Hi, we keep missing small substation jobs because we have no incomer to offer. I need a withdrawable metal-clad switchgear panel for indoor rows: 12 kV, 630 A, 50 Hz, 25 kA for 4 s, 63 kA peak, 75 kV impulse, IEC 62271-200. One three-core cable, 82 mm over the sheath, comes in from below. It must show the current in each phase, show whether the cable is live, and trip on a fault. About 500 a year, mid-priced. We have the usual sheet-metal, machine and paint shop, plus suppliers for castings, forgings, mouldings, resin, copper, ceramics, springs and gears.

The row fixes a lot. The panel is its left end: 800 mm wide, 1500 over door and rear cover, 2300 high. Knobs, trim and screw heads may stand 40 proud, and an end cover may add 30. Whatever joins the next panel may reach into it. Measured back from the door face and up from the floor, the 80 × 10 busbars run on to the right at 889/1712 (L1), 1207/1712 (L2) and 1207/1430 (L3). The service trolley docks in two 25 mm holes, 500 apart and 747 up, and carries the truck at 805. Contacts follow the common truck pattern: 35 mm pins, 210 between phases, 275 between rows, 200 of travel. Control supply is 220 V DC; take at most 2.5 A, closing included.

Nobody may move a closed breaker, move the truck into service with its door open, touch live contacts once it's out, or open the cable door on a live cable. Crews must still get in when the control supply is dead. One person moves the truck in or out of service in half a minute, door shut, and can trip by hand with the doors shut. It must be ready to close again within 15 s. IP4X with doors shut, and gas from an internal arc goes up, not at the operator. Jointers need 550 mm of clear height below the lug bolts and bring their own earths. One lift, 900 kg at most.

---

Positions are in mm. Depth counts from the frame's front, 27 behind the door face.

## What the fault and the row demand

1. **Air and creepage.** For 75 kV impulse I aim for 125 of air round bare live metal (it is 123 above the current transformers' bolts) and 240 of creepage (12 kV × 20 mm/kV). At 210 between phases, 60 wide bars leave 150 between them.

2. **Copper.** The cable, link and branch bars are 60 × 10, so 630 A is 1.05 A/mm². The smallest section in the main path is the interrupter's moving stem, Ø22 with two keyways, about 345 mm². At 25 kA it carries 72.5 A/mm², and 4 s heats it by (72.5×10⁶)² × 2.1×10⁻⁸ × 4 / 3.45×10⁶ ≈ 130 K. At 63 kA neighbouring bars push each other with 0.866 × 2×10⁻⁷ × 63 000² / 0.21 = 3.3 kN/m.

## Four earthed rooms in 800 × 1500

3. **Layout.** The trolley puts the truck at 805, so the breaker room lies between a shelf at 802 and the low-voltage (LV) floor at 1612. The contact wall stands 700 back. Busbars sit behind the upper contacts; the cable room takes the space below and behind. A truck on the floor would free the middle, but the trolley could not meet it.

4. **Shell.** Folded, galvanised DX51D sheets bolt between flanged side walls. A frame of 40 mm tube loses: it would leave 360 each side of the middle, and the shutter springs reach 365.5. Walls are 2.28 thick. Using 3.04 would add about 0.76 mm × 5.8 m² × 7850 kg/m³ = 35 kg with no need for it. The shelf and contact wall are 3.04.

5. **Eddy currents.** A steel hole round one phase heats up. Slits therefore join the three holes of each contact row, the right wall has one opening for all busbars, and their bushing plate is stainless.

6. **Arc gas.** Each high-voltage room has a roof flap, held by steel bolts along a slotted bending line and by two M4 nylon screws. I estimate that the flaps open at 3.5 to 5 kPa and the ribbed doors bear 25 kPa. Window panes lie behind the door sheet, so pressure seats them.

## Closing on 63 kA from a small battery

7. **Interrupter.** Vacuum, with an 11 mm gap, in cast epoxy poles. A gas breaker would add pressure vessels and gas checks to a mid-priced panel.

8. **Contact force.** Blow-off at 63 kA is about 4.45×10⁻⁷ × 63 000² = 1.77 kN. Each contact spring (wire 6, 4.5 coils, 207 N/mm) is pressed 6 mm when fitted and 3.6 more by the wipe, which gives 2.0 kN.

9. **Stored energy.** The three contact springs take 3 × 1.6 kN × 3.6 mm = 17 J. A solenoid doing that in a 20 ms stroke needs 0.9 kW, or 4 A before losses. That breaks the 2.5 A limit. A closing spring of about 56 J does it instead, released by a 250 W coil (1.1 A).

10. **Recharging.** The spring pulls with at most 1.9 kN on a 25 mm crank, under 50 N m. The 20 N m gear motor can't turn that directly, so a 72:18 gear pair gives 80 N m. At 24°/s, the 192° to the charged position takes 8 s. The drive pushes the cam shaft by a single tooth, though, and after a closing it must first catch up with that tooth. A recharge is therefore a full turn, 360 / 24 = 15 s.

11. **Holding and opening.** A cam turns the main shaft 14° and a prop holds it. The trip coil, or a rod pushed through the breaker door, knocks the prop away.

## Moving the truck safely

12. **Racking.** A crank through the shut door turns a two-start screw of 10 mm lead: 200 mm in 20 turns. A 5 mm lead would need 40 turns, 40 s at one turn a second.

13. **Shutters.** The tulip contacts on the truck reach the shutters after 53 mm of racking. One solid plate over both rows would have to rise about 400 in that distance. Two shutters move 128 each, one up and one down. Ramps on the truck drive them through levers, and forks drive them both ways.

14. **Interlocks.**
   - A closed breaker drops a bar into a notched wheel on the screw.
   - Rods block the screw until both truck latches are home.
   - A hook stops racking with the door open, and holds the door shut once the truck leaves test position.
   - Between positions a block stops the closing latch.
   - A solenoid frees the cable door only when the truck is out of service position and the cable reads dead. Without supply, a pull rod does it; its head lies under the truck's end beam, so the truck must be out first.

15. **Cable room.** The cable bars end at 745 with the lower lug bolt at 765. The core-balance transformer's top is at 112, which leaves 653. The 82 cable fits: it passes a 90 hole in the gland plate and the transformer's 110 window.

## How the pieces are made at 500 a year

- Sheet parts: laser and press brake, with no dies to pay for. Side walls go on the turret press, which also forms the dimples that sink bolt heads below the wall face.
- Doors, top box and rear covers: DC01, powder coated.
- Contact boxes, bushings, poles, pull rods and arm sleeves: epoxy by pressure gelation. Draft and cores shape them; boxes, bushings and poles take their screws in brass inserts.
- Current transformers: cast under vacuum round their windings.
- Bars: sawn or bent copper, drilled and left bare. Contact pins, arms and fingers: turned or laser-cut copper, silver plated.
- Shafts, cam, latches: turned, milled or laser-cut steel, hardened only where they roll or strike.
- Window bezels: injection moulded ABS.

**Bought:** relay, meters, lamps, switches, live-line indicator, sensing insulators, arresters, core-balance transformer, heater, gear motor, solenoids, buffer, bearings, freewheels, control plug, hinges, locks, glass and fasteners.

## Building it from the floor up

1. Press in clinch nuts; stand the left walls beside the floor sheet, slide in the partitions, then close with the right walls and posts.
2. Fit contact boxes, transformers, insulators, arresters and most bars through the open roof and rear; slide the main busbars in from the right, through their bushings.
3. Fit shutters, levers and rails.
4. Braze interrupters, cast poles, build mechanism and chassis, and join them as the truck.
5. Roll the truck in; fit roofs and LV equipment.
6. Hang the doors, close flaps and covers, and test.

## Check against the brief

| Target | Verdict |
|---|---|
| 800 × 1500 × 2300 | Met. End cover adds 18, knobs stand up to 29 proud; the busbars reach 174 into the next panel, the earth coupler 95 |
| 900 kg | Mass estimated at 800 kg, to be weighed; the four M12 eyes are too weak, as a stiff box may hang on two, 2 × 240 kg at 45°. They must be M16, 2 × 500 kg, and the lift is then to be tested, along with the walls' 2.28 top flanges that carry them |
| 630 A | Temperature rise to be tested |
| 25 kA, 4 s | Main path: 130 K by calculation, to be tested. **Missed** by the truck's earth shoe (152 mm²) and earth link (120 mm²): bare copper needs about 230, an insulated cable about 350. At 63 kA the shoe, pressed on with 130 N, would also lift off. Ten sprung fingers must replace it, each with 30 N against 18 N of blow-off and together at least 230 mm², and a bare 40 × 8 bar (320 mm²) must replace the link; both are to be tested |
| 63 kA peak | To be tested. The contact force margin is gone after about 1 mm of contact wear, unless the shims are reset; stronger contact springs, or a wear limit at which to reset them, must be settled before release |
| 75 kV | To be tested |
| Busbars, contact pattern | Met: bars at 862 + 27 = 889 and 1180 + 27 = 1207 behind the door face, 35 pins at 210 × 275; pins enter 20 |
| Trolley | Holes and height as given, but plates close the holes from behind and leave them only 2.7 deep; docking to be tested. The plates must become cups that take the trolley's whole pins |
| Current and live display, fault trip | Live display met by the indicator on three sensing insulators. **Missed** by the ammeters at full load: rated 600/5 A, they end below 630 A and need an overload scale. The relay trips on a fault, but 25 kA is 42 times the transformers' 600 A; whether their cores still drive it has to be worked out |
| Half a minute to rack | 20 s at one turn a second; to be tested |
| Ready in 15 s | No margin: the full turn takes 15 s at the motor's rated speed. A 20 rpm, 16 N m gear head must cut it to 12 s, and still gives 64 N m. To be tested |
| 2.5 A | Met in running, about 1.7 A with motor and one coil on; the motor's starting current is to be tested |
| 550 for jointers | Met, 653 |
| Hand trip, doors shut | Met: pushed in by 15, the trip rod lifts a tappet 7 under the prop's toe |
| Interlocks | **Partly missed.** Racking is blocked as asked, but a closed breaker can still be rolled out of test position by hand. The pull rod opens the cable door without proving the cable dead. The shutters resist a hand only when padlocked. A closed breaker must also lock the latch handles, the pull rod needs a key freed only by earthing the cable's far end, and the shutters need catches that only the truck lifts. The model below has none of this section's changes yet; all of them hold up its release |
| IP4X | **Missed** as built: crank port and trip hole need caps, label holes need their labels, and the 2 mm gap between door rims and frame needs a gasket, as 1 mm wire must stay out; then test |
| Arc gas upward | **Missed** in the cable room, the rest to be tested. The cable vent, 0.66 × 0.13 = 0.086 m², is too small for a 25 kA arc, so no arc class is claimed. The vent and the shaft below it, only 120 deep behind the busbar partition, must both grow; how far insulated busbars let that partition come forward has to be worked out |
| IEC 62271-200 | To be tested |
| Mid price | Not costed; parts and labour have to be priced at 500 a year |

Other trade-offs: the mechanism has no trip-free linkage; it needs one, or a cam that stalls in closing keeps a fault closed. Small openings remain between rooms at the lifting bars and need closing plates. The door hook's catch overlaps its slot by only 3 mm; it must reach deeper to bear the crank's thrust. For that the hook must fall further when the door is open, as a taller catch alone would jam the truck with the door shut.

design.py (build123d, millimetres) builds the pieces and their assembly, and ends with product, the parts list, where each made piece names the folder of its shop programs. Part 1 of 11:

FILE: design.py
"""Withdrawable metal-clad switchgear panel: 12 kV, 630 A incomer with a vacuum breaker.

x runs to the right from the panel's middle, y rearward from the frame's front face, z up from the floor.
The doors are locked, the truck stands in test position, the breaker is open and its spring discharged.
Sheets that occur once share the panel's origin; repeated pieces have their own.
"""

import math
from itertools import pairwise

from build123d import *


def grid(us, vs):
    return [(u, v) for u in us for v in vs]


def both(half, middle=0):
    return (middle - half, middle + half)


def row(count, pitch, middle=0):
    return [middle + pitch * (k - (count - 1) / 2) for k in range(count)]


def polar(centre, radius, degrees):
    return (centre[0] + radius * math.cos(math.radians(degrees)), centre[1] + radius * math.sin(math.radians(degrees)))


def bearing(start, end):
    return math.degrees(math.atan2(end[1] - start[1], end[0] - start[0]))


def swung(spot, centre, degrees):
    return polar(centre, math.dist(spot, centre), bearing(centre, spot) + degrees)


def turned_about(centre, degrees, corners):
    """Corners (u, v) or (u, v, radius), given from a centre along axes that are turned by so much."""
    return [(*swung((centre[0] + u, centre[1] + v), centre, degrees), *radius) for u, v, *radius in corners]


def around(centres, offsets):
    return [(u + du, v + dv) for u, v in centres for du, dv in offsets]


# ---------------------------------------------------------------- Sizes: stock and holes
THIN, SHEET, DOOR_SHEET, PLATE = 1.21, 2.28, 2.66, 3.04  # every inside bend radius is one thickness
PLATE_5, PLATE_6, PLATE_10, PLATE_13, PLATE_16 = 4.76, 6.35, 9.53, 12.7, 15.88
CLEAR = {3: 3.4, 4: 4.5, 5: 5.5, 6: 6.6, 8: 9, 10: 11, 12: 13.5}
PITCH = {4: 0.7, 5: 0.8, 6: 1, 8: 1.25, 10: 1.5, 12: 1.75}
CORE = {5: 4.2, 6: 5, 8: 6.8, 10: 8.5, 12: 10.2}
CLINCH_HOLE = {4: 5.4, 5: 6.4, 8: 10.5, 10: 14}
WASHER = {8: (8.4, 16, 1.6), 10: (10.5, 20, 2), 12: (13, 29, 3)}  # bore, outside, thickness
NARROW_WASHER = (13, 24, 3)  # conical, under the cap screws of pins and arms
E_CLIP = {8: (16, 1), 10: (20, 1.2), 12: (23, 1.3)}  # by groove: outside, thickness
SQUEEZE = 0.04  # by which spring pins, grooved pins and drawn cups are larger than their holes
EDGE_BREAK, WALL_BREAK = 0.25, 0.2  # on the cut edges that a hand meets, and on those of the punched side walls
LONG_EDGE, SHORT_EDGE = 55, 5.5
CENTRE = [(0, 0)]
LEFT, RIGHT = -1, 1
SIDES = (LEFT, RIGHT)

# ---------------------------------------------------------------- Sizes: shell
HALF, DEPTH, HEIGHT = 400, 1450, 2300
ROOF_Z, LV_TOP, LV_DEPTH = 1900, 2220, 410
FLANGE, DEEP_FLANGE, FRONT_FLANGE = 40, 45, 60
FLANGE_BOLT_X = 380
DIMPLE_D, DIMPLE_H = 24, 6
WALL_IN = HALF - SHEET
SPAN = WALL_IN - DIMPLE_H  # half width of all that is bolted between the walls
SEAM_GAP = 0.2  # between sheets that close a corner
FILLER_X, FILLER_FRONT = (SPAN - 20, WALL_IN - SEAM_GAP), 40  # fillers shut the slots between partitions and walls
DOORWAY, POST_DEPTH = 330, 45
POST_EDGE = {LEFT: 398, RIGHT: 384}
SILL_Z, HEAD_Z = 30, 2173
POST_BOLT_X, POST_BOLT_Z = 352, (60, 530, 1010, 1430, 2060)
DOCK_BOTTOM, DOCK_HOLES, DOCK_D, DOCK_RIVETS = 690, grid(both(250), [747]), 25, grid(both(25), [0])
DOCK_BOLTS = grid([26], (715, 775))
SHELF_Z, LV_FLOOR_Z, LV_RAIL_BOTTOM = 802, 1612, 1562
CONTACT_WALL_Y, BUS_FLOOR_Z, BUS_BACK_Y, BUS_KNEE_Z = 700, 1258, 1330, 1795
SEAM_Y = CONTACT_WALL_Y - SHEET
LV_BACK_Y = LV_DEPTH - SHEET
SEAM_BOLT_Z, CONTACT_WALL_BOLT_Z = (200, 500), (860, 1350, 1850)
BEAM_HALF, BEAM_Y, SENSOR_BEAM_Z, CABLE_BEAM_Z = 45, 949, 831, 95
ARRESTER_Y, ARRESTER_Z = 1250, 520
WALL_BOLTS = {  # (y, z) of the dimples that carry each cross member
    "Floor": grid((100, 620, 780, 1370), [26]),
    "Shelf": grid((100, 360, 620), [SHELF_Z - 24]),
    "LV floor": grid((90, 340), [LV_FLOOR_Z - 22]),
    "LV back": grid([LV_BACK_Y - 28], (1760, 1960, 2160)),
    "Busbar floor": grid((780, 1020, 1260), [BUS_FLOOR_Z + 22]),
    "Busbar partition": grid([BUS_BACK_Y - 22], (1340, 1550, 1750)),
    "Sensor beam": grid([BEAM_Y - 24], both(21, SENSOR_BEAM_Z)),
    "Cable beam": grid([BEAM_Y - 24], both(21, CABLE_BEAM_Z)),
    "Arrester beam": grid(both(21, ARRESTER_Y), [ARRESTER_Z - 24]),
}
TRUNK_X, TRUNK_Y = -364, 170  # the control cables' way down the left wall
TRUNK_BOLTS = grid(both(55, TRUNK_Y), (900, 1480))
SHELF_REAR_BOLTS = grid((-250, 0, 250), [SHELF_Z - 24])
SHELF_LID_BOLTS = grid(both(238), (120, 590))
LV_BACK_LOW_BOLTS = grid(both(150), [LV_FLOOR_Z + 20])
LV_BACK_ROOF_BOLTS = grid(both(150), [ROOF_Z + 36])
BUS_FLOOR_FRONT_BOLTS = grid((-345, -105, 105, 345), [BUS_FLOOR_Z + 22])
BUS_FLOOR_REAR_BOLTS = grid(both(130), [BUS_FLOOR_Z + 22])
BUS_COVER_Z = 1540
BUS_COVER_BOLTS = grid(both(316), both(150, BUS_COVER_Z))
ANCHORS = grid(both(320), (110, 1340))
LV_SIDE_HOLE, GROMMET_HOLE = (335, 1690), 40
SHELF_HOLE, LV_FLOOR_HOLE, TOP_HOLE = (TRUNK_X + 2, TRUNK_Y), (TRUNK_X, TRUNK_Y), (200, 315)

# Roof, relief flaps and top box
ROOF_BOLT_Y = (470, 660, 780, 1000, 1200, 1410)
EYE_X, EYE_Y = 378, (555, 1282)
LIFTING_BAR = (30, 140, 12)
FLAP_HALF, FLAP_RIM = 360, 20
FLAPS = {"Breaker flap": (440, 733), "Busbar flap": (737, 1261), "Cable flap": (1265, 1446)}
BUS_CREST = (FLAPS["Cable flap"][0], ROOF_Z)
FLAP_STEEL_BOLTS = {name: grid((-290, 0, 290), [rear - 15]) for name, (front, rear) in FLAPS.items()}
VENT_HALF, VENTS = 330, {name: (front + 10, rear - 41) for name, (front, rear) in FLAPS.items()}
FLAP_HINGE_Y, FLAP_SLOT, FLAP_SLOT_X = {name: rear - 31 for name, (_, rear) in FLAPS.items()}, (113, 4), row(6, 118)
FLAP_NYLON_BOLTS = {name: grid(both(VENT_HALF + 12), [FLAP_HINGE_Y[name] - arm]) for name, arm in zip(FLAPS, (80, 245, 20))}
TOP_FRONT, TOP_CHIN, TOP_CREASE_Z, TOP_REAR, TOP_JOINT_Y = -45, -25, 2277, 365, 34
TOP_BOLT_Y, TITLE_BOLT_Y = (100, 300), 20
LID_BOLT_X, LID_BOLT_Y = 297, (-27, 347)

# End cover and rear covers
COVER_RISE, COVER_MARGIN, COVER_SEAM_Y = 18, 47, 688
COVER_FRONT_SCREWS = grid([24], (70, 509, 948, 1387, 1738, 2074))
COVER_REAR_SCREWS = grid([DEPTH - 24], (70, 509, 948, 1387, 1826))
COVER_SEAM_SCREWS = grid([737], (148, 947, 1746))
COVER_SPACER = 8
COVER_DIMPLE_D, COVER_DIMPLE_H = 20, COVER_RISE - 2 * SHEET - COVER_SPACER
REAR_RISE, REAR_HEIGHT, REAR_SEAM_Z, REAR_LAP = 23, 949, 952.5, 70
REAR_COVER_Z = both((REAR_HEIGHT + 1) / 2, REAR_SEAM_Z)
REAR_OPENING, REAR_SHOULDER = both(HALF - FLANGE - SEAM_GAP), HALF - FLANGE - 2
REAR_RIB_W, REAR_RIB_Z = 60, row(4, 293)
REAR_BOLTS = grid(both(FLANGE_BOLT_X), REAR_RIB_Z)

# ---------------------------------------------------------------- Sizes: doors
DOOR_X, DOOR_HALF, DOOR_FACE, DOOR_RIM = 11, 377, -27, 25
DOOR_IN, STIFFENER_X = DOOR_FACE + DOOR_SHEET, both(322, DOOR_X)
DOOR_Z = {"LV door": (1599, 2212), "Breaker door": (782, 1575), "Cable door": (8, 705)}
DOOR_SWING = 195
STIFFENER, DOOR_RIB = (36, 16), (30, 40)  # width and depth
DOOR_RIB_Z = {"Breaker door": (1020, 1470), "Cable door": (140, 390, 657)}
HINGE_AXIS, HINGE_D, HINGE_HEIGHT, KNUCKLE_HEIGHT, HINGE_WASHER = (-376, -21), 17, 55, 17.8, 1.5
HINGE_SCREW_Z, HINGE_STUD_Y, HINGE_PIN = both(19), 5, (6, 55)
HINGE_Z = {"LV door": (1668, 2144), "Breaker door": (851, 1179, 1507), "Cable door": (109, 604)}
LOCK_X, LOCK_SEAT, LOCK_HOLE, LOCK_TURN = 368, -3, 20, 90
LOCK_Z = {"LV door": HINGE_Z["LV door"], "Breaker door": HINGE_Z["Breaker door"], "Cable door": (143, 552)}
WINDOW = {"Breaker door": (DOOR_X + 2, 1161), "Cable door": (DOOR_X + 2, 526)}
BEZEL, SIGHT, BEZEL_RISE, PANE = (348, 238), (282, 176), 9, (300, 194, 4)
WINDOW_SCREWS, WINDOW_SPACER = grid((-130, 0, 130), both(104)), (3.2, 7)
MESH_PITCH, MESH_BAR = 33.5, 2.6
PORT, PORT_D, PORT_RING_D, PORT_RIVETS = (9, 842), 38, 70, grid([0], both(27.5))
KEY_HOLE, KEY_HOLE_D = (132, 842), 35
RATING_HOLES = grid(both(59, PORT[0]), both(36, 951))
DIAGRAM, DIAGRAM_SIZE, DIAGRAM_RIVETS = (DOOR_X + 2, 1408), (126, 192), grid(both(56), both(89))
NOTICE, NOTICE_SIZE = (-283, 1428), (131, 210)
LABEL_SHEET = 1.5

# Instruments: (x, z) on the LV door; bezel width, height and rise; cut-out width and height; depth of the case
RELAY_AT, RELAY = (-166, 2020), (147, 220, 9, 128, 202, 150)
MIMIC_AT, MIMIC = (-166, 1758), (131, 194, 12, 120, 180, 70)
RELAY_KEYS_AT, MIMIC_BUTTON_AT, MIMIC_BUTTON_D = (0, -38), (-11, -72), 10  # on their faces
METERS_AT, METER = grid((6, 116, 226), [2020]), (80, 80, 9, 76, 76, 50)
INDICATOR_AT, INDICATOR = (228, 1818), (96, 48, 7, 92, 45, 75)
LAMPS_AT = {"Amber lamp": (-18, 1818), "Green lamp": (53, 1818), "Red lamp": (124, 1818)}
SELECTOR_AT, CONTROL_SWITCH_AT, LINKS_AT = (-18, 1718), (82, 1718), grid((194, 265), [1718])
DEVICE_HOLE = 22.5  # 22 mm hole
SWITCH_THROW = 45
CONTROL_SWITCH_SCREWS, LINK_STUDS = [(-18, -18), (18, 18)], grid([0], both(16.5))
TAG_HOLES = around([*LAMPS_AT.values(), SELECTOR_AT, CONTROL_SWITCH_AT, *LINKS_AT], grid(both(20), [-45]))

# ---------------------------------------------------------------- Sizes: fixed primary circuit
POLE_PITCH, ARM_PITCH, RACK_TRAVEL = 210, 275, 200  # 12 kV breaker truck
PHASE_X = (-POLE_PITCH, 0, POLE_PITCH)
LOWER_Z = 1120
UPPER_Z = LOWER_Z + ARM_PITCH
ARM_Z = (LOWER_Z, UPPER_Z)
CONTACTS = grid(PHASE_X, ARM_Z)
PIN_D, PIN_LENGTH, PIN_TIP_Y, PIN_FLOOR = 35, 82, 785, 27  # fixed contact 35
BOX_D, BOX_SPIGOT_D, BOX_FLANGE, BOX_BOLTS, BOX_CHIMNEY = 124, 136, 150, grid(both(60), both(60)), 85
BOX_SEAT_Y, RESIN_FLANGE, BOX_LIP = CONTACT_WALL_Y + PLATE, 26, 14  # round the lip, 125 of air lie between contact and wall
BAR_W, BAR_T, BAR_HOLES = 60, 10, (20, 60)  # bar end 60; 63 kA peak bends the branches with 170 MPa
BAR_Y, BAR_BEND = PIN_TIP_Y + PIN_LENGTH, 1.5  # inside radius, in thicknesses
INSERT = {5: (9, 14, 10), 8: (14, 21, 15), 10: (18, 27, 20), 12: (36, 45, 26)}  # outside, length, thread depth
MAIN_BAR, MAIN_BAR_X = (80, 10), both(HALF - 1, 175)  # bar end 80; in a row the bars butt with 2 between them, and fishplates join them
MAIN_BAR_JOINT_X = [end - side * reach for end, side in zip(MAIN_BAR_X, SIDES) for reach in BAR_HOLES]
TAP_X = (MAIN_BAR_JOINT_X[0], *PHASE_X[1:])  # the first branch shares its bolts with the fishplate
MAIN_BARS = [(BAR_Y - MAIN_BAR[1] / 2, 1712), (1180, 1712), (1180, 1430)]  # (y, z) of L1, L2, L3
JOINT_BOLT_Z = both(20)
BUS_OPENING, BUSHING_BODY, BUSHING_BOLTS = (190, 130), (166, 106), grid(both(62), both(92))
BUSHING_SEAT = WALL_IN - PLATE
CT_Y, CT_SIZE, CT_BOLTS = 1075, (150, 280, 220), grid(both(55), both(115))
CT_PAD_Z = BUS_FLOOR_Z - CT_SIZE[2] - 18  # face of the primary terminals
CT_PAD_HOLES, CT_AXIS_Z, CT_CORE_Y, CT_LEG_Y = (60, 100), -100, both(25), 72
CT_PAD = ((40, 120), both(15, CT_PAD_Z - BUS_FLOOR_Z + 15))
CT_LEG = ((CT_LEG_Y, CT_LEG_Y + 16), (CT_PAD[1][1], CT_AXIS_Z + 20))
CT_PRIMARY_D, CT_WINDING_R, CT_LEAD_R, CT_LEAD_D = 24, (29, 59), 84, 2.5
CT_CORE_R, CT_STRIP, CT_FLANK_ROOM = (34, 54), 30, 0.6  # the turns lie tight on the core's bore and rim, and bow over its flanks
CT_LEADS = {"Long CT lead": (CT_CORE_Y[0], both(24)), "Short CT lead": (CT_CORE_Y[1], both(8))}  # its winding, degrees from upright
CT_TERMINALS = [polar((0, CT_AXIS_Z), CT_LEAD_R, 90 - angle) for _, angles in CT_LEADS.values() for angle in angles]
SENSOR_D, SENSOR_HEIGHT, SENSOR_Z = 80, 140, 855
CABLE_BAR_Y, CABLE_BAR_BOTTOM = BEAM_Y + SENSOR_HEIGHT, 745  # the termination has 650 from the core-balance CT to the lug's lower bolt
LINK_BAR_PATH = [(BAR_Y, LOWER_Z + BAR_HOLES[0]), (BAR_Y, CT_PAD_Z - BAR_T), (CT_Y - CT_PAD_HOLES[0] + BAR_HOLES[0], CT_PAD_Z - BAR_T)]
CABLE_BAR_PATH = [(CT_Y + CT_PAD_HOLES[1] + BAR_HOLES[0], CT_PAD_Z), (CABLE_BAR_Y, CT_PAD_Z), (CABLE_BAR_Y, CABLE_BAR_BOTTOM)]
ARRESTER_HEIGHT, STRAP_BOLT_Z = 225, 910
CABLE_Y, GLAND_OPENING, GLAND_HOLE, GLAND_STUDS = 1065, (520, 200), 90, grid((-240, 0, 240), both(116))
CABLE_D, CLEAT, CLEAT_Z, CLEAT_SCREW_X = 82, (150, 56, 44), 31, both(60)  # three-core cable; width, depth and height of a cleat's half
CLEAT_SEAT_Y, CLEAT_SCREWS = CABLE_Y + CLEAT[1], grid(CLEAT_SCREW_X, [CLEAT_Z])
EARTH_BAR, EARTH_HALF, EARTH_BOLT_X = (40, 8), 385, row(4, 150)  # bar end 40
EARTH_Y, EARTH_Z = ARRESTER_Y + BEAM_HALF, ARRESTER_Z - 26
EARTH_FACE = EARTH_Y + EARTH_BAR[1]
EARTH_BARS = {"Earth bar": (both(EARTH_HALF), EARTH_Y),  # ends, front face; the coupler laps this panel's bar and the next one's
              "Earth coupler": (both(HALF - EARTH_HALF + sum(BAR_HOLES), HALF), EARTH_FACE)}
EARTH_JOINTS = {name: [(end - side * reach, EARTH_Z) for end, side in zip(ends, SIDES) for reach in BAR_HOLES] for name, (ends, _) in EARTH_BARS.items()}
BALANCE_CT_Z = 84
BALANCE_CT_BOLTS = grid(both(50), [BALANCE_CT_Z])
HEATER_AT, HEATER_SCREWS = (-250, CABLE_BEAM_Z), grid(both(80), [0])

# ---------------------------------------------------------------- Sizes: rails and shutters
RAIL_Y, RAIL_X, RAIL_BOLT_X, RAIL_BOLT_Y = (5, 632), (258, 324), 274, (90, 600)
RAIL_STOP = (24, 16)
RAIL_Z, WHEEL_D, WHEEL_BORE = SHELF_Z + PLATE, 70, 16
SHELF_LID_Y = 355
EARTH_STRIP_X, EARTH_STRIP_Y, EARTH_STRIP_T = (-168, -88), (180, 560), 4
EARTH_STRIP_BOLTS, EARTH_STRIP_TOP = grid([EARTH_STRIP_X[0] + 14], (200, 510)), SHELF_Z + SHEET + EARTH_STRIP_T
EARTH_TAIL_BOLT = (sum(EARTH_STRIP_X) / 2, 750)  # (x, z) in the strip's tail under the shelf
EARTH_STRIP_PATH = [*grid(EARTH_STRIP_Y, [EARTH_STRIP_TOP]), (EARTH_STRIP_Y[1], EARTH_TAIL_BOLT[1] - BAR_HOLES[0])]
SHUTTER_Y, SHUTTER_HEIGHT, SHUTTER_RIM, SHUTTER_LOW_RIM = 660 - SHEET, 140, 34, 13
ROD_X, ROD_Y, ROD_D = 295, 677, 12
LEVER_X, LEVER_LENGTH, LEVER_SWING, LEVER_ROLLER, LEVER_SPRING = 332, 300, 25, 75, 110
RAMP_Z, RAMP_ANGLE, RAMP_Y, PIVOT_OFFSET, FOLLOWER_D = 1000, 30, (228, 452), 14, 19
ROLLER_POST = 27
FOLLOWER_SHANK, FOLLOWER_STUD, LEVER_STUD = 10, 20, 16  # cam follower KR19: plain and whole length of its stud
PIVOT_Y = ROD_Y - LEVER_LENGTH
PIVOT_Z = dict(zip(("lower", "upper"), both(PIVOT_OFFSET, RAMP_Z)))
SHUTTER_Z = dict(zip(("lower", "upper"), ARM_Z))
RAMP_HALF = PIVOT_OFFSET + LEVER_ROLLER * math.sin(math.radians(LEVER_SWING)) - FOLLOWER_D / 2
RAMP_SCREWS = grid((255, 385), [RAMP_Z + 8])
STRUT_GAP, STRUT_FOOT, STRUT_RIVETS, END_ROLLER = 4.5, (-38, 20), grid([ROD_Y], both(25)), (10.2, 19, 10)
STRUT_W, STRUT_HEEL, ROLLER_FLANGE, FORK_PLAY, PADLOCK_Z = 22, 45, (27, 2), 0.4, 1041  # the heel reaches so far under the roller
STRUT_X = {"lower": LEVER_X - STRUT_GAP - PLATE, "upper": LEVER_X + PLATE_5 + STRUT_GAP}  # inboard faces
SHUTTER_STROKE = dict(zip(SHUTTER_Z, both(128)))
SHUTTER_BOND_Z = {"lower": PIVOT_Z["lower"] - STRUT_HEEL + STRUT_W / 2, "upper": UPPER_Z}  # studs on the left keeper and the left strut
STRUT_KEEPER_X = {"lower": STRUT_X["lower"] - PLATE, "upper": STRUT_X["upper"] + PLATE}
SHUTTER_BOND_X = {"lower": STRUT_KEEPER_X["lower"], "upper": STRUT_X["upper"]}
SHUTTER_WALL_STUDS = {name: (ROD_Y - 20, z + SHUTTER_STROKE[name] / 2) for name, z in SHUTTER_BOND_Z.items()}
BUSH_COLLAR = 2
SHUTTER_REACH = SHUTTER_HEIGHT / 2 + BUSH_COLLAR
ROD_BRACKETS = [(LOWER_Z + SHUTTER_STROKE["lower"] - SHUTTER_REACH, -1), (LOWER_Z + SHUTTER_REACH, 1),
                (UPPER_Z - SHUTTER_REACH, -1), (UPPER_Z + SHUTTER_STROKE["upper"] + SHUTTER_REACH, 1)]  # stop face, way of the foot
ROD_BRACKET_FOOT = 18
ROD_BRACKET_BOLTS = grid(both(ROD_X), [z + way * ROD_BRACKET_FOOT for z, way in ROD_BRACKETS])
ROD_Z = (ROD_BRACKETS[0][0] - PLATE - 0.2, ROD_BRACKETS[-1][0] + PLATE + 0.2)
ROD_CLIPS = list(zip(ROD_Z, (-1, 1)))
PIVOT_BRACKET_X = LEVER_X + PLATE_5 + 0.2
WALL_BOLTS["Pivot bracket"] = grid([PIVOT_Y], both(62, RAMP_Z))
RETURN_SPRING_X, RETURN_ANCHOR = 356, (PIVOT_Y + LEVER_SPRING, 1150)
SPRING_NECK_R, SPRING_NECK_HALF = 4, 10
WALL_BOLTS["Spring post"] = [RETURN_ANCHOR]
PIN_GRIP, PIVOT_HOLE, POST_THREAD = {"Pivot pin": 8.2, "Lever pin": 15}, END_ROLLER[0], 16

# ---------------------------------------------------------------- Sizes: LV compartment
LV_PLATE_Y, LV_PLATE_HALF, LV_PLATE_Z = LV_BACK_Y - 22, 285, (1660, 2160)
LV_PLATE_BOLTS = grid(both(LV_PLATE_HALF + 22), (1700, 2120))
DIN_RAIL_Z, DUCT_Z, LV_ROW_HALF, LV_ROW_SCREW_X = (1800, 2020), (1695, 1910, 2125), 265, both(250)
MCB_X, AUX_RELAY_X, TERMINAL_X = range(126, 235, 36), (180, 216), range(-171, 82, 126)
DEVICE_Y, ENTRY_Y, DUCT_PITCH = LV_PLATE_Y - 7.5, -16, 18  # top of the DIN rails; wire entries, from there
RAIL_DEVICES = {"Terminal strip": (20, 6.2, 21), "Miniature breaker": (2, 18, 42), "Auxiliary relay": (6, 5.6, 38)}  # ways, pitch, half height
SOCKET_AT, SOCKET_SCREWS, SOCKET_Z = (200, 130), grid(both(65), both(18)), LV_FLOOR_Z - SHEET
PLUG_HEIGHT, PLUG_OUTLET = 98, (-80, 0, -72)
CONTROL_BUS_Y, CONTROL_BUS_Z, BUS_SUPPORT_X = range(85, 261, 25), LV_TOP + 32, both(300)
CONTROL_BUS_X, CONTROL_BUS_D, BUS_TAP_Z = (-360, 440), 6, CONTROL_BUS_Z + 10  # they run on into the next panel
BUS_SUPPORT_Y = (CONTROL_BUS_Y[0] - 22, CONTROL_BUS_Y[-1] + 22)
BUS_SUPPORT_SCREWS = grid(BUS_SUPPORT_X, BUS_SUPPORT_Y)

# ---------------------------------------------------------------- Sizes: truck
WITHDRAWAL = 620
END_BEAM_Y, END_BEAM_HALF, END_BEAM_Z = (14, 54), 316, (806, 876)
LATCH_T, LATCH_H, LATCH_X, LATCH_STROKE = PLATE_6, 24, (154, 338), 20
LATCH_Y = END_BEAM_Y[0] + 6.2
LATCH_AT, LATCH_SLOT = (LATCH_Y + LATCH_T / 2, PORT[1]), (LATCH_T + 0.6, LATCH_H + 2)
HANDLE_X, HANDLE_LEGS, HANDLE_REACH, HANDLE_D, HANDLE_BEND = 235, both(45), 29, 10, 15
LATCH_SPRING, LATCH_SEAT_X = 50, 96
ROD_BLOCK, LOCK_ROD_D, LOCK_ROD_THREAD, SCREW_SLOT = (28, 20, 12), 6, 7, (19, 11)
ROD_BLOCK_AT, LOCK_ROD_OFFSET = (HANDLE_X + HANDLE_LEGS[0], LATCH_Y + LATCH_T + ROD_BLOCK[1] / 2), {LEFT: 4, RIGHT: -4}  # the rods pass each other
SCREW_D, SCREW_LEAD, SCREW_JOURNAL, CRANK_SQUARE = 20, 10, 20, (14, 18)  # Tr20 x 10 (P5), left-handed
SCREW_ROOT, NUT_BORE, NUT_ROOT, THREAD_TIP = 14.5, 15, 20.5, 1.9
THREAD_CHAMFER = 3  # at 45 degrees and past the root, so that the threads end blunt
CRANK_DEGREES = 360 * RACK_TRAVEL / SCREW_LEAD
SCREW_BEARING_Y = (END_BEAM_Y[0] + PLATE, END_BEAM_Y[0] + PLATE + 30)
COLLAR_Y = END_BEAM_Y[0] - 6.1
FLANGE_SCREWS = grid(both(27), [0])
CHASSIS_HALF, CHASSIS_Y, CHASSIS_Z = 295, (END_BEAM_Y[1], 455), (815, 880)
CHASSIS_IN, CHASSIS_UNDER = CHASSIS_HALF - PLATE_5, CHASSIS_Z[1] - PLATE_5
NUT_Y, NUT_LENGTH = CHASSIS_Y[0] + PLATE_5, 40
THRUST_COLLAR_Y, SCREW_END_Y, SCREW_SPIGOT = SCREW_BEARING_Y[1] + 0.1, NUT_Y + NUT_LENGTH + RACK_TRAVEL, (14, 14)
SCREW_NECK_Y = (CHASSIS_Y[0], CHASSIS_Y[0] + 9)
LOCK_WHEEL_D, NOTCHES, NOTCH, LOCK_WHEEL_Y = 62, 6, (8, 10), SCREW_END_Y + PLATE_10 / 2  # a notch's depth and width
LOCK_BAR_X, LOCK_BAR_Y, LOCK_BAR_SWING = PORT[0] - PLATE_5 / 2, (NUT_Y + NUT_LENGTH + 2, 432), 3.9
LOCK_BAR_SLOT = (LOCK_BAR_Y[0] - 4, 345)
WHEELS, WHEEL_X = grid((105, 400), [RAIL_Z + WHEEL_D / 2]), (299, 320.3)  # the rails' webs guide their faces within 0.7
AXLE_SOCKET = (8, 5)  # across flats, depth
SHOE_X, SHOE_Y, SHOE_W, SHOE_REACH, SHOE_FREE = -115, 240, 50, 95, 2  # free: degrees that it is bent further than it sits
SHOE_SCREWS = grid(both(13, SHOE_X), [SHOE_Y - SHOE_REACH - 24])
FRAME_HALF, FRAME_Y, FRAME_TOP = 290, (62, 450), 1330
FRAME_IN, FRAME_FLOOR = FRAME_HALF - PLATE, CHASSIS_Z[1] + PLATE
FRAME_BOLTS = grid(both(268), (90, 260, 425))
BACK_Y, DECK_Z = 290, 985
CONDUIT_AT, PLUG_DROP = (-215, 130), SOCKET_Z - PLUG_HEIGHT - FRAME_TOP  # the plug is laid on the breaker before that is withdrawn
FASCIA_Y, FASCIA_SCREWS = 30, grid([76], (920, 1290))

# Poles
POLE_Y, POLE_D, POLE_BOLTS, POLE_FACE = 380, 118, grid(both(48), both(48)), 70
POLES = grid(PHASE_X, [POLE_Y])
TERMINAL = 40  # square copper
POLE_BOSS_D, ARM_THREAD = 70, 28
ARM_SOCKET, SEAL_WALL, SEAL_SQUEEZE, SEAL_STRETCH = (27.2, 28.2, 30), 3.2, 0.45, 0.6  # radius at the terminal and at the mouth, depth
CAVITY_R, CAVITY_ROOF, SKIRT_R, SKIRT_Z = 50, LOWER_Z - TERMINAL / 2 - 4, (39, 43), 1040
BOTTLE_Z, BOTTLE_D, BOTTLE_BORE, CAP_T = (1185, 1345), 92, 80, PLATE
STEM_D, TIP_D, TIP_T, CONTACT_Z, GAP = 22, 48, 6, 1279, 11
STEM_BOTTOM, STEM_THREAD, BELLOWS = 1085, 22, (28, 40, 55)
SHIELD_D, SHIELD_T, SHIELD_LENGTH, SHIELD_Z = 75, 1, 80, CONTACT_Z - GAP / 2
GUIDE_PIN, GUIDE_PIN_Z, STEM_KEYWAY = (6, 16), 1166, (20, 6.35, 8)  # keyway: length, width, radius of its floor
GUIDE_PIN_R, WIPE_SHIM, ROD_SHED_R = STEM_KEYWAY[2] + 0.3, (12, 18, 1), 36
ROD_FOOT_Z, ROD_PIN, ROD_PIN_Z, ROD_BELL_Z = (976, 1002), (10, 45), 986, 992
PUSHER_D, PUSHER_Z, WIPE_SPRING = 48, (893, 998), (18, 30, 48)
PUSHER_BUSH_D, PUSHER_FLANGE, PUSHER_COLLAR = PUSHER_D + 8, (108, 4), (PUSHER_D + 6, 18)  # diameter, height
FORK_D, FORK_TOP, FORK_GAP, FORK_SLOT = 38, 945, 17, (14.4, 12.4)
WIPE_SLOT, WIPE_SLOT_Z = (ROD_PIN[0] + 5.2, ROD_PIN[0] + 0.2), ROD_PIN_Z - 2.6
ARM_D, ARM_LENGTH, ARM_Y = 40, 110, POLE_Y + POLE_FACE
FINGERS, FINGER_T, FINGER_Y, GARTER_Y, GARTER_R, GARTER_D = 10, PLATE_6, (-15, 45), (-5, 35), 31, 6  # each garter gives 30 N a finger
TULIP_DISCS = {"Tulip cage": (0, 12.5), "Tulip ring": (22, PIN_D + 3)}  # from the arm's end; bore

# Spring mechanism: points are (y, z)
CHEEK_IN = 134
CHEEK_OUT = CHEEK_IN + PLATE_13
CHEEK_X = CHEEK_IN + PLATE_13 / 2
CHEEK_FRONT, CHEEK_SCREW_Z, TENON_Z = 100, (1030, 1150, 1280), (1070, 1110)
MAIN_SHAFT, MAIN_D, MAIN_SWING, RUN_UP, OVERSWING = (320, 915), 30, 14, 0.4, 0.5
HOUSING_FIT, HUB_FIT = 0.02, 0.02  # N7 bores; shafts under size where pinned hubs slide on
FREEWHEEL, BACKSTOP = (30, 62, 16), (25, 52, 15)  # bore, outside, width
MAIN_SEAT, MOTOR_SEAT = 55 - HOUSING_FIT, 24  # bearing 6006, and the gear head's spigot
FREEWHEEL_SEAT, BACKSTOP_SEAT = FREEWHEEL[1] - HOUSING_FIT, BACKSTOP[1] - HOUSING_FIT
POLE_PIN = polar(MAIN_SHAFT, 60, -MAIN_SWING / 2)
POLE_NOSE, LEVER_PIN_D = 16, 12
SEAT_FIT, PRESS_FIT, RUNNING_FIT = 0.015, 0.03, 0.05  # on the shaft: over size for m5 seats and pressed pins, under size where it slides in
ROLLER_NEEDLES, LATCH_NEEDLES = (14, 20, 12), (25, 32, 12)  # HK 1412 and HK 2512: bore, outside, width
CAM_ROLLER, CAM_ROLLER_D = (190, 965), 30
DRIVE_LEVER_X = (50, 100)
ROLLER_X = (DRIVE_LEVER_X[0] + PLATE_13 + 0.3, DRIVE_LEVER_X[1] - 0.3)
OPENING_LEVER_X, OPENING_PIN, OPENING_SPRING_X = -186, (200, 935), -208
BUFFER_AT, BUFFER_D, BUFFER_BODY, BUFFER_HEIGHT, BUFFER_STROKE = (OPENING_LEVER_X + PLATE_13 / 2, 420), 20, (-64, 15), 20, 8  # the last third of the swing
CAM_SHAFT, CAM_SHAFT_D, CAM_X, CAM_BASE = (200, 1002), 25, 65, 22
CHARGED, CAM_RISE, CAM_DWELL = 192, (195, 300), 36  # degrees from the discharged position
FLYWHEEL_X, FLYWHEEL_HUB, FLYWHEEL_RIM = -14, (44, 14), (116, 38)  # diameter, width
CRANK_X, CRANK_THROW, CLOSING_SPRING_X = CHEEK_OUT + 0.3, 25, 190
CRANK_PIN = (CAM_SHAFT[0], CAM_SHAFT[1] + CRANK_THROW)
ANCHOR, ANCHOR_D, HOOK_GROOVE, HOOK_PLAY = (200, 1270), 16, 1.5, 1
ANCHOR_GROOVE_R, ANCHOR_CLIPS = ANCHOR_D / 2 - HOOK_GROOVE, [(-CHEEK_OUT, -1), (-CHEEK_IN, 1)]  # both at the cheek with the lighter load
MODULE, WHEEL_TEETH, PINION_TEETH, GEAR_X = 2, 72, 18, (-168, -152)
MOTOR = (CAM_SHAFT[0], CAM_SHAFT[1] + MODULE * (WHEEL_TEETH + PINION_TEETH) / 2)
PINION_BORE, KEYWAY, PINION_WASHER = 14, (5, 9.3), (6.4, 18, 1.6)  # DIN 6885 key 5 x 5
MOTOR_JOURNAL = (GEAR_X[0] + CHEEK_IN + 0.5, GEAR_X[1] + CHEEK_IN)
MOTOR_SCREWS = grid(both(30), (-5, 45))
LATCH_AXLE, LATCH_AXLE_D, LATCH_JOURNAL, PROP_X, PROP_SWING = (130, 1030), LATCH_NEEDLES[0], 16, 85, 12.6
CLOSED_ROLLER = swung(CAM_ROLLER, MAIN_SHAFT, MAIN_SWING)
PROP_LENGTH = math.dist(CLOSED_ROLLER, LATCH_AXLE) - CAM_ROLLER_D / 2
SHOULDER_R = 0.6
RACEWAYS = {  # diameter and length of the raceway, then of the journal at each end
    "Latch axle": (LATCH_AXLE_D, 2 * (CHEEK_IN - SHOULDER_R), LATCH_JOURNAL - RUNNING_FIT, 12),
    "Roller pin": (ROLLER_NEEDLES[0], DRIVE_LEVER_X[1] - DRIVE_LEVER_X[0] - PLATE_13 - 2 * SHOULDER_R, LEVER_PIN_D + PRESS_FIT, 12),
}
HOLD_X, HOLD_RADIUS, HOLD_ANGLE, PAWL_X = -45, 40, 216, -31
COIL_Z, COIL_STROKE, COIL_SCREWS = 1078, 13, grid(both(24), [0])
COIL_X = {"close": PAWL_X + PLATE_13 / 2, "trip": PROP_X + PLATE_13 / 2}
COIL_PLATE_SCREWS = grid(both(CHEEK_X), both(16, COIL_Z))
LATCH_TAIL, TAIL_ANGLE = 48.5, 98
PLUNGER_TIP = polar(LATCH_AXLE, LATCH_TAIL, TAIL_ANGLE)[0] - 6
HAND_LEVER_X, HAND_LEVER_ANGLE, HAND_LEVER_SWING = -110, 205, 22
HAND_LEVER_SLOT, HAND_LEVER_STOP = (905, 1002.5), (255, 1016)
HUB_SEAT_X, HUB_FLANGE_X, HUB_FLANGE_D, HUB_BUSH = (GEAR_X[0] - 1, HAND_LEVER_X + FREEWHEEL[2]), (-93, -81), 96, (18, 20, 20)
DOG_X, DOG_R, DOG_FLOOR, DOG_ANGLE = HUB_FLANGE_X[1] + 0.2, 25, 20, 130  # the angle is that of its tooth's face
DRIVE_PAWL_PIVOT, DRIVE_PAWL_TAIL, DRIVE_PAWL_HOOK = turned_about(CAM_SHAFT, DOG_ANGLE, [(22.5, 30), (12, 48.5), (25, 12)])
DRIVE_PAWL_LIFT, DRIVE_PAWL_SHANK, DRIVE_PAWL_SPRING_X = 17, 10, -61
DRIVE_PAWL_POST = (DRIVE_PAWL_HOOK[0], DRIVE_PAWL_HOOK[1] - 44)
NECK_PIN_D, NECK_R, NECK_AT = 4, 1.4, 2.5  # DIN 1469
AUX_X, AUX_AT, AUX_STROKE, AUX_SCREWS = DRIVE_LEVER_X[1] + PLATE_13 / 2, (266, 975), 14, grid([-8], (12, 88))
AUX_HEIGHT, AUX_TERMINALS = 100, (8, 5.2, 5)  # ways, pitch, middle
FLAG_X, FLAG_RADIUS, FLAG_HALF, FLAG_ANGLE = DRIVE_LEVER_X[0] - PLATE, 280, 12, bearing(MAIN_SHAFT, CAM_ROLLER)
FLAG_SCREW_RADII, LIFT_PIN = (60, 100), polar(MAIN_SHAFT, 40, FLAG_ANGLE)
FLAG_SCREWS = [polar(MAIN_SHAFT, radius, FLAG_ANGLE) for radius in FLAG_SCREW_RADII]
FLAG_PIN, FLAG_GUIDES, FLAG_Z = polar(MAIN_SHAFT, FLAG_RADIUS - 14, FLAG_ANGLE), grid([58], (1140, 1170)), 1195
FLAG_DROP, FLAG_TRAVEL = (FLAG_PIN[1] - swung(FLAG_PIN, MAIN_SHAFT, MAIN_SWING + more)[1] for more in (0, 2 * OVERSWING))
FLAG_LINK_X, FLAG_W, FLAG_HEEL = DRIVE_LEVER_X[0] + END_ROLLER[2] + 0.3, 28, (FLAG_PIN[0] + 22, FLAG_PIN[1] - 26)
FLAG_TOE_Y = MAIN_SHAFT[0] - math.dist(MAIN_SHAFT, FLAG_PIN) - FLAG_HALF
HOLD_ROLLER, TAIL_SEAT_Y, TAIL_STUD = polar(CAM_SHAFT, HOLD_RADIUS, HOLD_ANGLE + CHARGED), 164, (8, 20)  # the stud guides a latch's spring
TAIL_BACK = {name: polar(LATCH_AXLE, LATCH_TAIL, TAIL_ANGLE - back)[0] + 6 for name, back in (("pawl", 0), ("prop", PROP_SWING))}
CHARGE_FLAG_X, CHARGE_FLAG_RADIUS, CHARGE_FLAG_ANGLE, CHARGE_FLAG_SWING, CHARGE_TAIL = -40, 90, 197, 27, (72, 5)
LATCH_SLEEVES = {"Left sleeve": (-CHEEK_IN, CHARGE_FLAG_X - 0.2), "Flag spacer": (CHARGE_FLAG_X + PLATE + 0.2, PAWL_X - 0.2),
                 "Long sleeve": (PAWL_X + PLATE_13 + 0.2, PROP_X - 0.2), "Short sleeve": (PROP_X + PLATE_13 + 0.2, CHEEK_IN)}
MAIN_MIDDLE_D, CAM_MIDDLE_D, MAIN_SHOULDER, CAM_SHOULDER = 35, 28, CHEEK_X - 6.5, CHEEK_OUT - BACKSTOP[2]
SHAFT_STEPS = {  # diameters, and the x at which they begin and end
    "Main shaft": ((MAIN_D - HUB_FIT, MAIN_D + SEAT_FIT, MAIN_MIDDLE_D - HUB_FIT, MAIN_D + SEAT_FIT, MAIN_D - HUB_FIT),
                   sorted((*both(POLE_PITCH + 12), *both(CRANK_X), *both(MAIN_SHOULDER)))),
    "Cam shaft": ((HUB_BUSH[0] - HUB_FIT, CAM_MIDDLE_D - HUB_FIT, CAM_SHAFT_D + SEAT_FIT, CAM_SHAFT_D - HUB_FIT),
                  (HUB_SEAT_X[0], DOG_X, CAM_SHOULDER, CRANK_X, CRANK_X + PLATE_16)),
}
CROSS_PIN = dict.fromkeys((MAIN_D, MAIN_MIDDLE_D), (8, 50)) | dict.fromkeys((CAM_SHAFT_D, CAM_MIDDLE_D), (6, 40))
MAIN_PIN_X = (*PHASE_X, *(x + PLATE_13 / 2 for x in (*DRIVE_LEVER_X, OPENING_LEVER_X)))
CAM_PIN_X = (CAM_X + PLATE_16 / 2, DOG_X + PLATE_13 / 2, HOLD_X + PLATE_13 / 2, FLYWHEEL_X + FLYWHEEL_HUB[1] / 2)
HOOK_PINS = {  # diameter, reach from the foot to the hook, spring
    "Opening pin": (LEVER_PIN_D, OPENING_LEVER_X + PLATE_13 - OPENING_SPRING_X, "Opening spring"),
    "Crank pin": (ANCHOR_D, CLOSING_SPRING_X - CRANK_X, "Closing spring"),
}
PULL_SPRINGS = {  # wire, outside, active coils, free length, heights at which the two hooks bear
    "Shutter spring": (2.4, 19, 38, 124, PIVOT_Z["lower"] - SPRING_NECK_R, RETURN_ANCHOR[1] + SPRING_NECK_R),
    "Opening spring": (4.5, 30, 50, 275, OPENING_PIN[1] - LEVER_PIN_D / 2 + HOOK_GROOVE, ANCHOR[1] + ANCHOR_GROOVE_R),
    "Closing spring": (8, 48, 21, 252, CRANK_PIN[1] - ANCHOR_GROOVE_R, ANCHOR[1] + ANCHOR_GROOVE_R),  # 57 J; closing takes 30
    "Drive pawl spring": (0.8, 7, 32, 38, DRIVE_PAWL_POST[1] - NECK_R, DRIVE_PAWL_HOOK[1] + NECK_R),
}
COIL_SPRINGS = {  # wire, outside, active coils, free length, fitted length
    **{name: (wire, *coil, top - bottom + wire) for name, (wire, *coil, bottom, top) in PULL_SPRINGS.items()},
    "Latch spring": (1, 12, 12, 62, LATCH_SPRING),
    "Contact spring": (6, WIPE_SPRING[1], 4.5, 54, WIPE_SPRING[2]),  # 1.3 kN as the contacts touch, 2 kN closed
    **{f"{name.title()} spring": (1.1, 12, 12, 49, TAIL_SEAT_Y - back) for name, back in TAIL_BACK.items()},
}

# ---------------------------------------------------------------- Sizes: interlocks and counter; points are (y, z)
PLUG_STUD, PLUG_STUD_Z = (8, 42), -60  # diameter and length; under the socket's seat
PLUG_HOOK_X, PLUG_HOOK_DROP, PLUG_HOOK_SWING, PLUG_HOOK_TAIL = 283, 22, 18, (130, -41)  # tail: length, degrees when locked
PLUG_HOOK_PIVOT = (SOCKET_AT[1], SOCKET_Z - PLUG_HOOK_DROP)

PLUG_ROLLER = polar(PLUG_HOOK_PIVOT, PLUG_HOOK_TAIL[0], PLUG_HOOK_TAIL[1] + PLUG_HOOK_SWING)
PLUG_BRACKET_X = PLUG_HOOK_X + PLATE_5 + 0.2
PLUG_BRACKET_SCREWS = grid([PLUG_BRACKET_X + 20], both(12, SOCKET_AT[1]))
PUSH_PLATE_Y, PUSH_PLATE_FALL, PUSH_PLATE_BOLTS = (150, 232, 302), 40, grid((170, 212), [FRAME_TOP - 25])  # y: front, heel, rear
DOOR_HOOK_X, DOOR_HOOK_PIVOT = 144.5, (43, 851)
DOOR_HOOK_SWING, DOOR_HOOK_FALL, CATCH_SLOT_Z = 16, 23, (824.5, 852)  # degrees onto the door's keeper, and with the door open
LUG_DROP = END_BEAM_Z[1] - PLATE - DOOR_HOOK_PIVOT[1]
LOCK_BAR_PIVOT = (LOCK_BAR_Y[1], CHASSIS_UNDER - LUG_DROP)
HOOK_MIDDLE_X, HOOK_SPRING_Z = DOOR_HOOK_X + PLATE_5 / 2, 820
HOOK_REST_Z = DOOR_HOOK_PIVOT[1] - (DOOR_HOOK_PIVOT[0] - END_BEAM_Y[0]) * math.tan(math.radians(DOOR_HOOK_FALL - DOOR_HOOK_SWING))
HOOK_KEEPER_X, HOOK_FINGER_Y, HOOK_KEEPER_Z = (140, 152, 182), (-2.5, 8), 850  # x: the finger's tip, both edges of the leg
COIL_SPRINGS["Hook spring"] = (0.9, 10, 11, 45, DOOR_HOOK_PIVOT[0] - SCREW_BEARING_Y[0])
DOOR_BOLT_AT, DOOR_BOLT_D, DOOR_BOLT_STROKE, BOLT_KEEPER_Z = (160, 26), 8, 10, DOCK_BOTTOM - 5
DOOR_BOLT_SEAT, DOOR_BOLT_BLOCK, DOOR_BOLT_TAIL = DOCK_BOTTOM + DOOR_SHEET, (-26, 0, 42), (6, 78)  # tail: diameter, height of its end
KEEPER_RAMP = (22, 30)  # length, degrees
RELEASE_ROD_D, RELEASE_PIN, RELEASE_HEAD = 10, (3, 10), (20, 3)
RELEASE_PIN_Z, RELEASE_SLOT = DOOR_BOLT_SEAT + DOOR_BOLT_TAIL[1] - 6, (DOOR_BOLT_STROKE + 5, 4)
RELEASE_SLOT_Z, RELEASE_ROD_Z, RELEASE_BORE = RELEASE_PIN_Z + (RELEASE_SLOT[0] - RELEASE_PIN[0]) / 2 - 0.05, (757, SHELF_Z + RELEASE_HEAD[1]), (6.5, 25)
DOCK_TIES, DOOR_SWITCH_TIES = (grid(xs, [DOOR_BOLT_AT[1]]) for xs in ((-280, 30), (-230, -10)))
DOOR_SWITCH_AT = (118, 10)  # (x, y) under the docking rail
PAWL_TOE, PROP_TOE, TOE_R = polar(LATCH_AXLE, 45, -110), polar(LATCH_AXLE, 40, 190), 6
TRACK_LIFT, TRACK_FLOOR = 7, 5  # notches for test and service position in cam rod and trip rod
TRIP_ROD_X, TRIP_ROD_Z, TRIP_PUSH, TRIP_PAD = 96, (820, 835), 15, (138, -20, 852)  # pad: its right edge, face and top
TRIP_SPRING_AT, TRIP_STOP_PIN = (120, sum(TRIP_ROD_Z) / 2), (SCREW_BEARING_Y[0] + (5 + SQUEEZE) / 2, sum(TRIP_ROD_Z) / 2)
COIL_SPRINGS["Trip rod spring"] = (0.9, 10, 9, 37, END_BEAM_Y[0] - TRIP_PAD[1] - PLATE_5)
TAPPET_AT, TAPPET_D, TAPPET_BUSH = (TRIP_ROD_X, 93), 12, (18, 29, 24, 3)  # bush: outside, length, collar
TAPPET_Z = (TRIP_ROD_Z[1] - TRACK_LIFT, math.floor(swung(PROP_TOE, LATCH_AXLE, PROP_SWING)[1] - TOE_R))
TAPPET_CLIPS = [(CHASSIS_Z[1] - TAPPET_BUSH[1] - TRACK_LIFT - 0.3, -1), (CHASSIS_Z[1] + TAPPET_BUSH[3] + 0.3, 1)]
COUNTER_AT, COUNTER_STROKE, COUNTER_WINDOW = (41, COIL_Z), 4, (26, 12)  # (x, z) of its drums
COUNTER_SCREWS, COUNTER_FEELER, COUNTER_UNDER = grid([18], both(12, COIL_Z)), (FLAG_X + PLATE / 2, 70), COIL_Z - 34

# ---------------------------------------------------------------- Sizes: limit switches and wiring
SWITCH_T, SWITCH_Y, SWITCH_HEIGHT, SWITCH_SCREWS = 14, (-10, 40), 24, grid((8, 33), [-12])
SWITCH_TIP, SWITCH_STROKE = 8, 4
CHARGE_SWITCH = (CAM_SHAFT[0] - 11, CAM_SHAFT[1] - 43.5)  # pressed only past the dead centre
CAM_ROD_X, CAM_ROD_Z, CAM_ROD_SCREWS, LOBE_Y = -42, (822, 838), grid((-73, -60), [830]), 360
BLOCK_X, BLOCK_PIVOT, BLOCK_NOSE_R, BLOCK_SLOT = CAM_ROD_X - PLATE_5 / 2, (135, LOCK_BAR_PIVOT[1]), 5, (82, 163)
BLOCK_NOSE = (75, CAM_ROD_Z[1] - TRACK_LIFT + BLOCK_NOSE_R)
BLOCK_SWING = bearing(BLOCK_NOSE, BLOCK_PIVOT) - math.degrees(math.asin((BLOCK_PIVOT[1] - BLOCK_NOSE[1] - TRACK_LIFT) / math.dist(BLOCK_NOSE, BLOCK_PIVOT)))
DOOR_SWITCH_SCREWS = [(DOOR_SWITCH_AT[0] - u, DOOR_SWITCH_AT[1] - v) for u, v in SWITCH_SCREWS]
PUMP_RELAY_AT, PUMP_RELAY, PUMP_RELAY_WAYS, PUMP_RELAY_SCREWS = (50, 1220), (42, 40, 60), (6, 6), grid(both(29), [0])
TRUCK_EARTH_STUD = (-60, 1240)
POSITION_SWITCHES = {"test": (LOBE_Y, -1), "service": (LOBE_Y - RACK_TRAVEL, 1)}  # y of the plunger, way of the body
POSITION_SWITCH_Z, SWITCH_SEAT_X = CAM_ROD_Z[1] + 1 + SWITCH_TIP, CAM_ROD_X - SWITCH_T / 2
POSITION_SWITCH_SCREWS = [(y + way * u, POSITION_SWITCH_Z - v) for y, way in POSITION_SWITCHES.values() for u, v in SWITCH_SCREWS]
CHASSIS_HOLE, CHASSIS_HOLE_D = (-28, LOBE_Y - RACK_TRAVEL / 2), 20
SWITCH_BRACKET_SCREWS = grid([SWITCH_SEAT_X - 20], both(90, CHASSIS_HOLE[1]))
LUG_T, EARTH_LUG_T, LUG_PALM, EARTH_LUG_X = 1.5, 5, 16, (-292, -258)  # the palms of the earth link's lugs reach so far from their bolts
STUD_FLANGE, STUD_LENGTH = (14, 2), 16  # weld studs
STUD_SEAT = DOOR_IN + STUD_FLANGE[1]
TIE_MOUNT, TIE_SLOTS = (28, 6), grid([0], both(6))  # foot, height
CABLE_LOOM_Z, CT_LOOM_Y, SADDLE_REACH, SADDLE_FOOT = 715, 1290, 20, 3  # near 12 kV the loom is tied to saddles on studs
WALL_SADDLES, RISER_SADDLES = grid((270, 600, 850, 1200), [CABLE_LOOM_Z]), [(CT_LOOM_Y, 980), (BEAM_Y - 24, 380)]
CT_SADDLES = grid([x - POLE_PITCH / 2 for x in PHASE_X], [CT_LOOM_Y])
EARTH_CLIPS = grid((820, 1160), [640])
SENSOR_TIES, CABLE_BEAM_TIES = grid([x - 70 for x in PHASE_X], [BEAM_Y - 24]), grid((-355, -90), [BEAM_Y - 24])
HEATER_BLOCK, BALANCE_CT_BLOCK = (-78, 11, 35), (0, -100, 32)  # middles of their wire entries
TIE_BAR_X, TIE_BAR_Z, TIE_BAR_RISE = (-250, 285), (1885, 1640), 12
STRIP_DEPTH, STRIP_HALF, STRIP_PITCH, STRIP_ENTRY = 20, 10, 8, 12  # terminal strips behind the instruments
METER_STUDS, PILOT_DEPTH, LINK_POST = grid(both(18), [0]), 50, 22
CLIP_BORE, EARTH_CLIP_BORE, CLIP_T, CLIP_REACH = 22.5, 16.5, 2, 24
DOOR_CLIP, WALL_CLIP = (-255, 1820), (130, 1850)  # (x, z) on the LV door, (y, z) on the left wall
BOND_X, BOND_Y, BOND_Z = -270, 80, {"LV door": 2085, "Breaker door": 1430, "Cable door": 600}
WALL_STUDS = [(WALL_CLIP[0] + CLIP_REACH, WALL_CLIP[1]), *grid([BOND_Y], BOND_Z.values())]
LEFT_STUD_HOLES = [*WALL_STUDS, *SHUTTER_WALL_STUDS.values(), *around(WALL_SADDLES, [(0, SADDLE_REACH)]),
                   *around(RISER_SADDLES, [(-SADDLE_REACH, 0)]), *around(EARTH_CLIPS, [(0, -CLIP_REACH)])]


# ---------------------------------------------------------------- Sketches
# A sketch square to x is drawn in (y, z), one square to y in (x, z), one square to z in (x, y).
PLANES = {"x": Plane.YZ, "y": Plane.XZ, "z": Plane.XY}
WAYS = {"x": Vector(1, 0, 0), "y": Vector(0, 1, 0), "z": Vector(0, 0, 1)}
CUT = Mode.SUBTRACT


def point(axis, level, spot):
    return PLANES[axis].from_local_coords(tuple(spot)) + WAYS[axis] * level


def circles(d, spots=CENTRE):
    with BuildSketch(mode=Mode.PRIVATE) as sketch:
        with Locations(*spots):
            Circle(d / 2)
    return sketch.sketch


def rectangles(width, height, spots=CENTRE, radius=0, angle=0):
    with BuildSketch(mode=Mode.PRIVATE) as sketch:
        with Locations(*spots):
            if radius:
                RectangleRounded(width, height, radius, rotation=angle)
            else:
                Rectangle(width, height, rotation=angle)
    return sketch.sketch


def slots(length, width, spots=CENTRE, angle=0):
    with BuildSketch(mode=Mode.PRIVATE) as sketch:
        with Locations(*spots):
            SlotOverall(length, width, rotation=angle)
    return sketch.sketch


def hexagon(flats):
    with BuildSketch(mode=Mode.PRIVATE) as sketch:
        RegularPolygon(flats / 2, 6, major_radius=False)
    return sketch.sketch


def joined(turns):
    """A face through corners (one point) and arcs (three points), with straight lines between them."""
    with BuildSketch(mode=Mode.PRIVATE) as sketch:
        with BuildLine():
            for this, following in pairwise([*turns, turns[0]]):
                if len(this) == 3:
                    ThreePointArc(*this)
                if (Vector(this[-1]) - Vector(following[0])).length > 1e-6:
                    Line(this[-1], following[0])
        make_face()
    return sketch.sketch
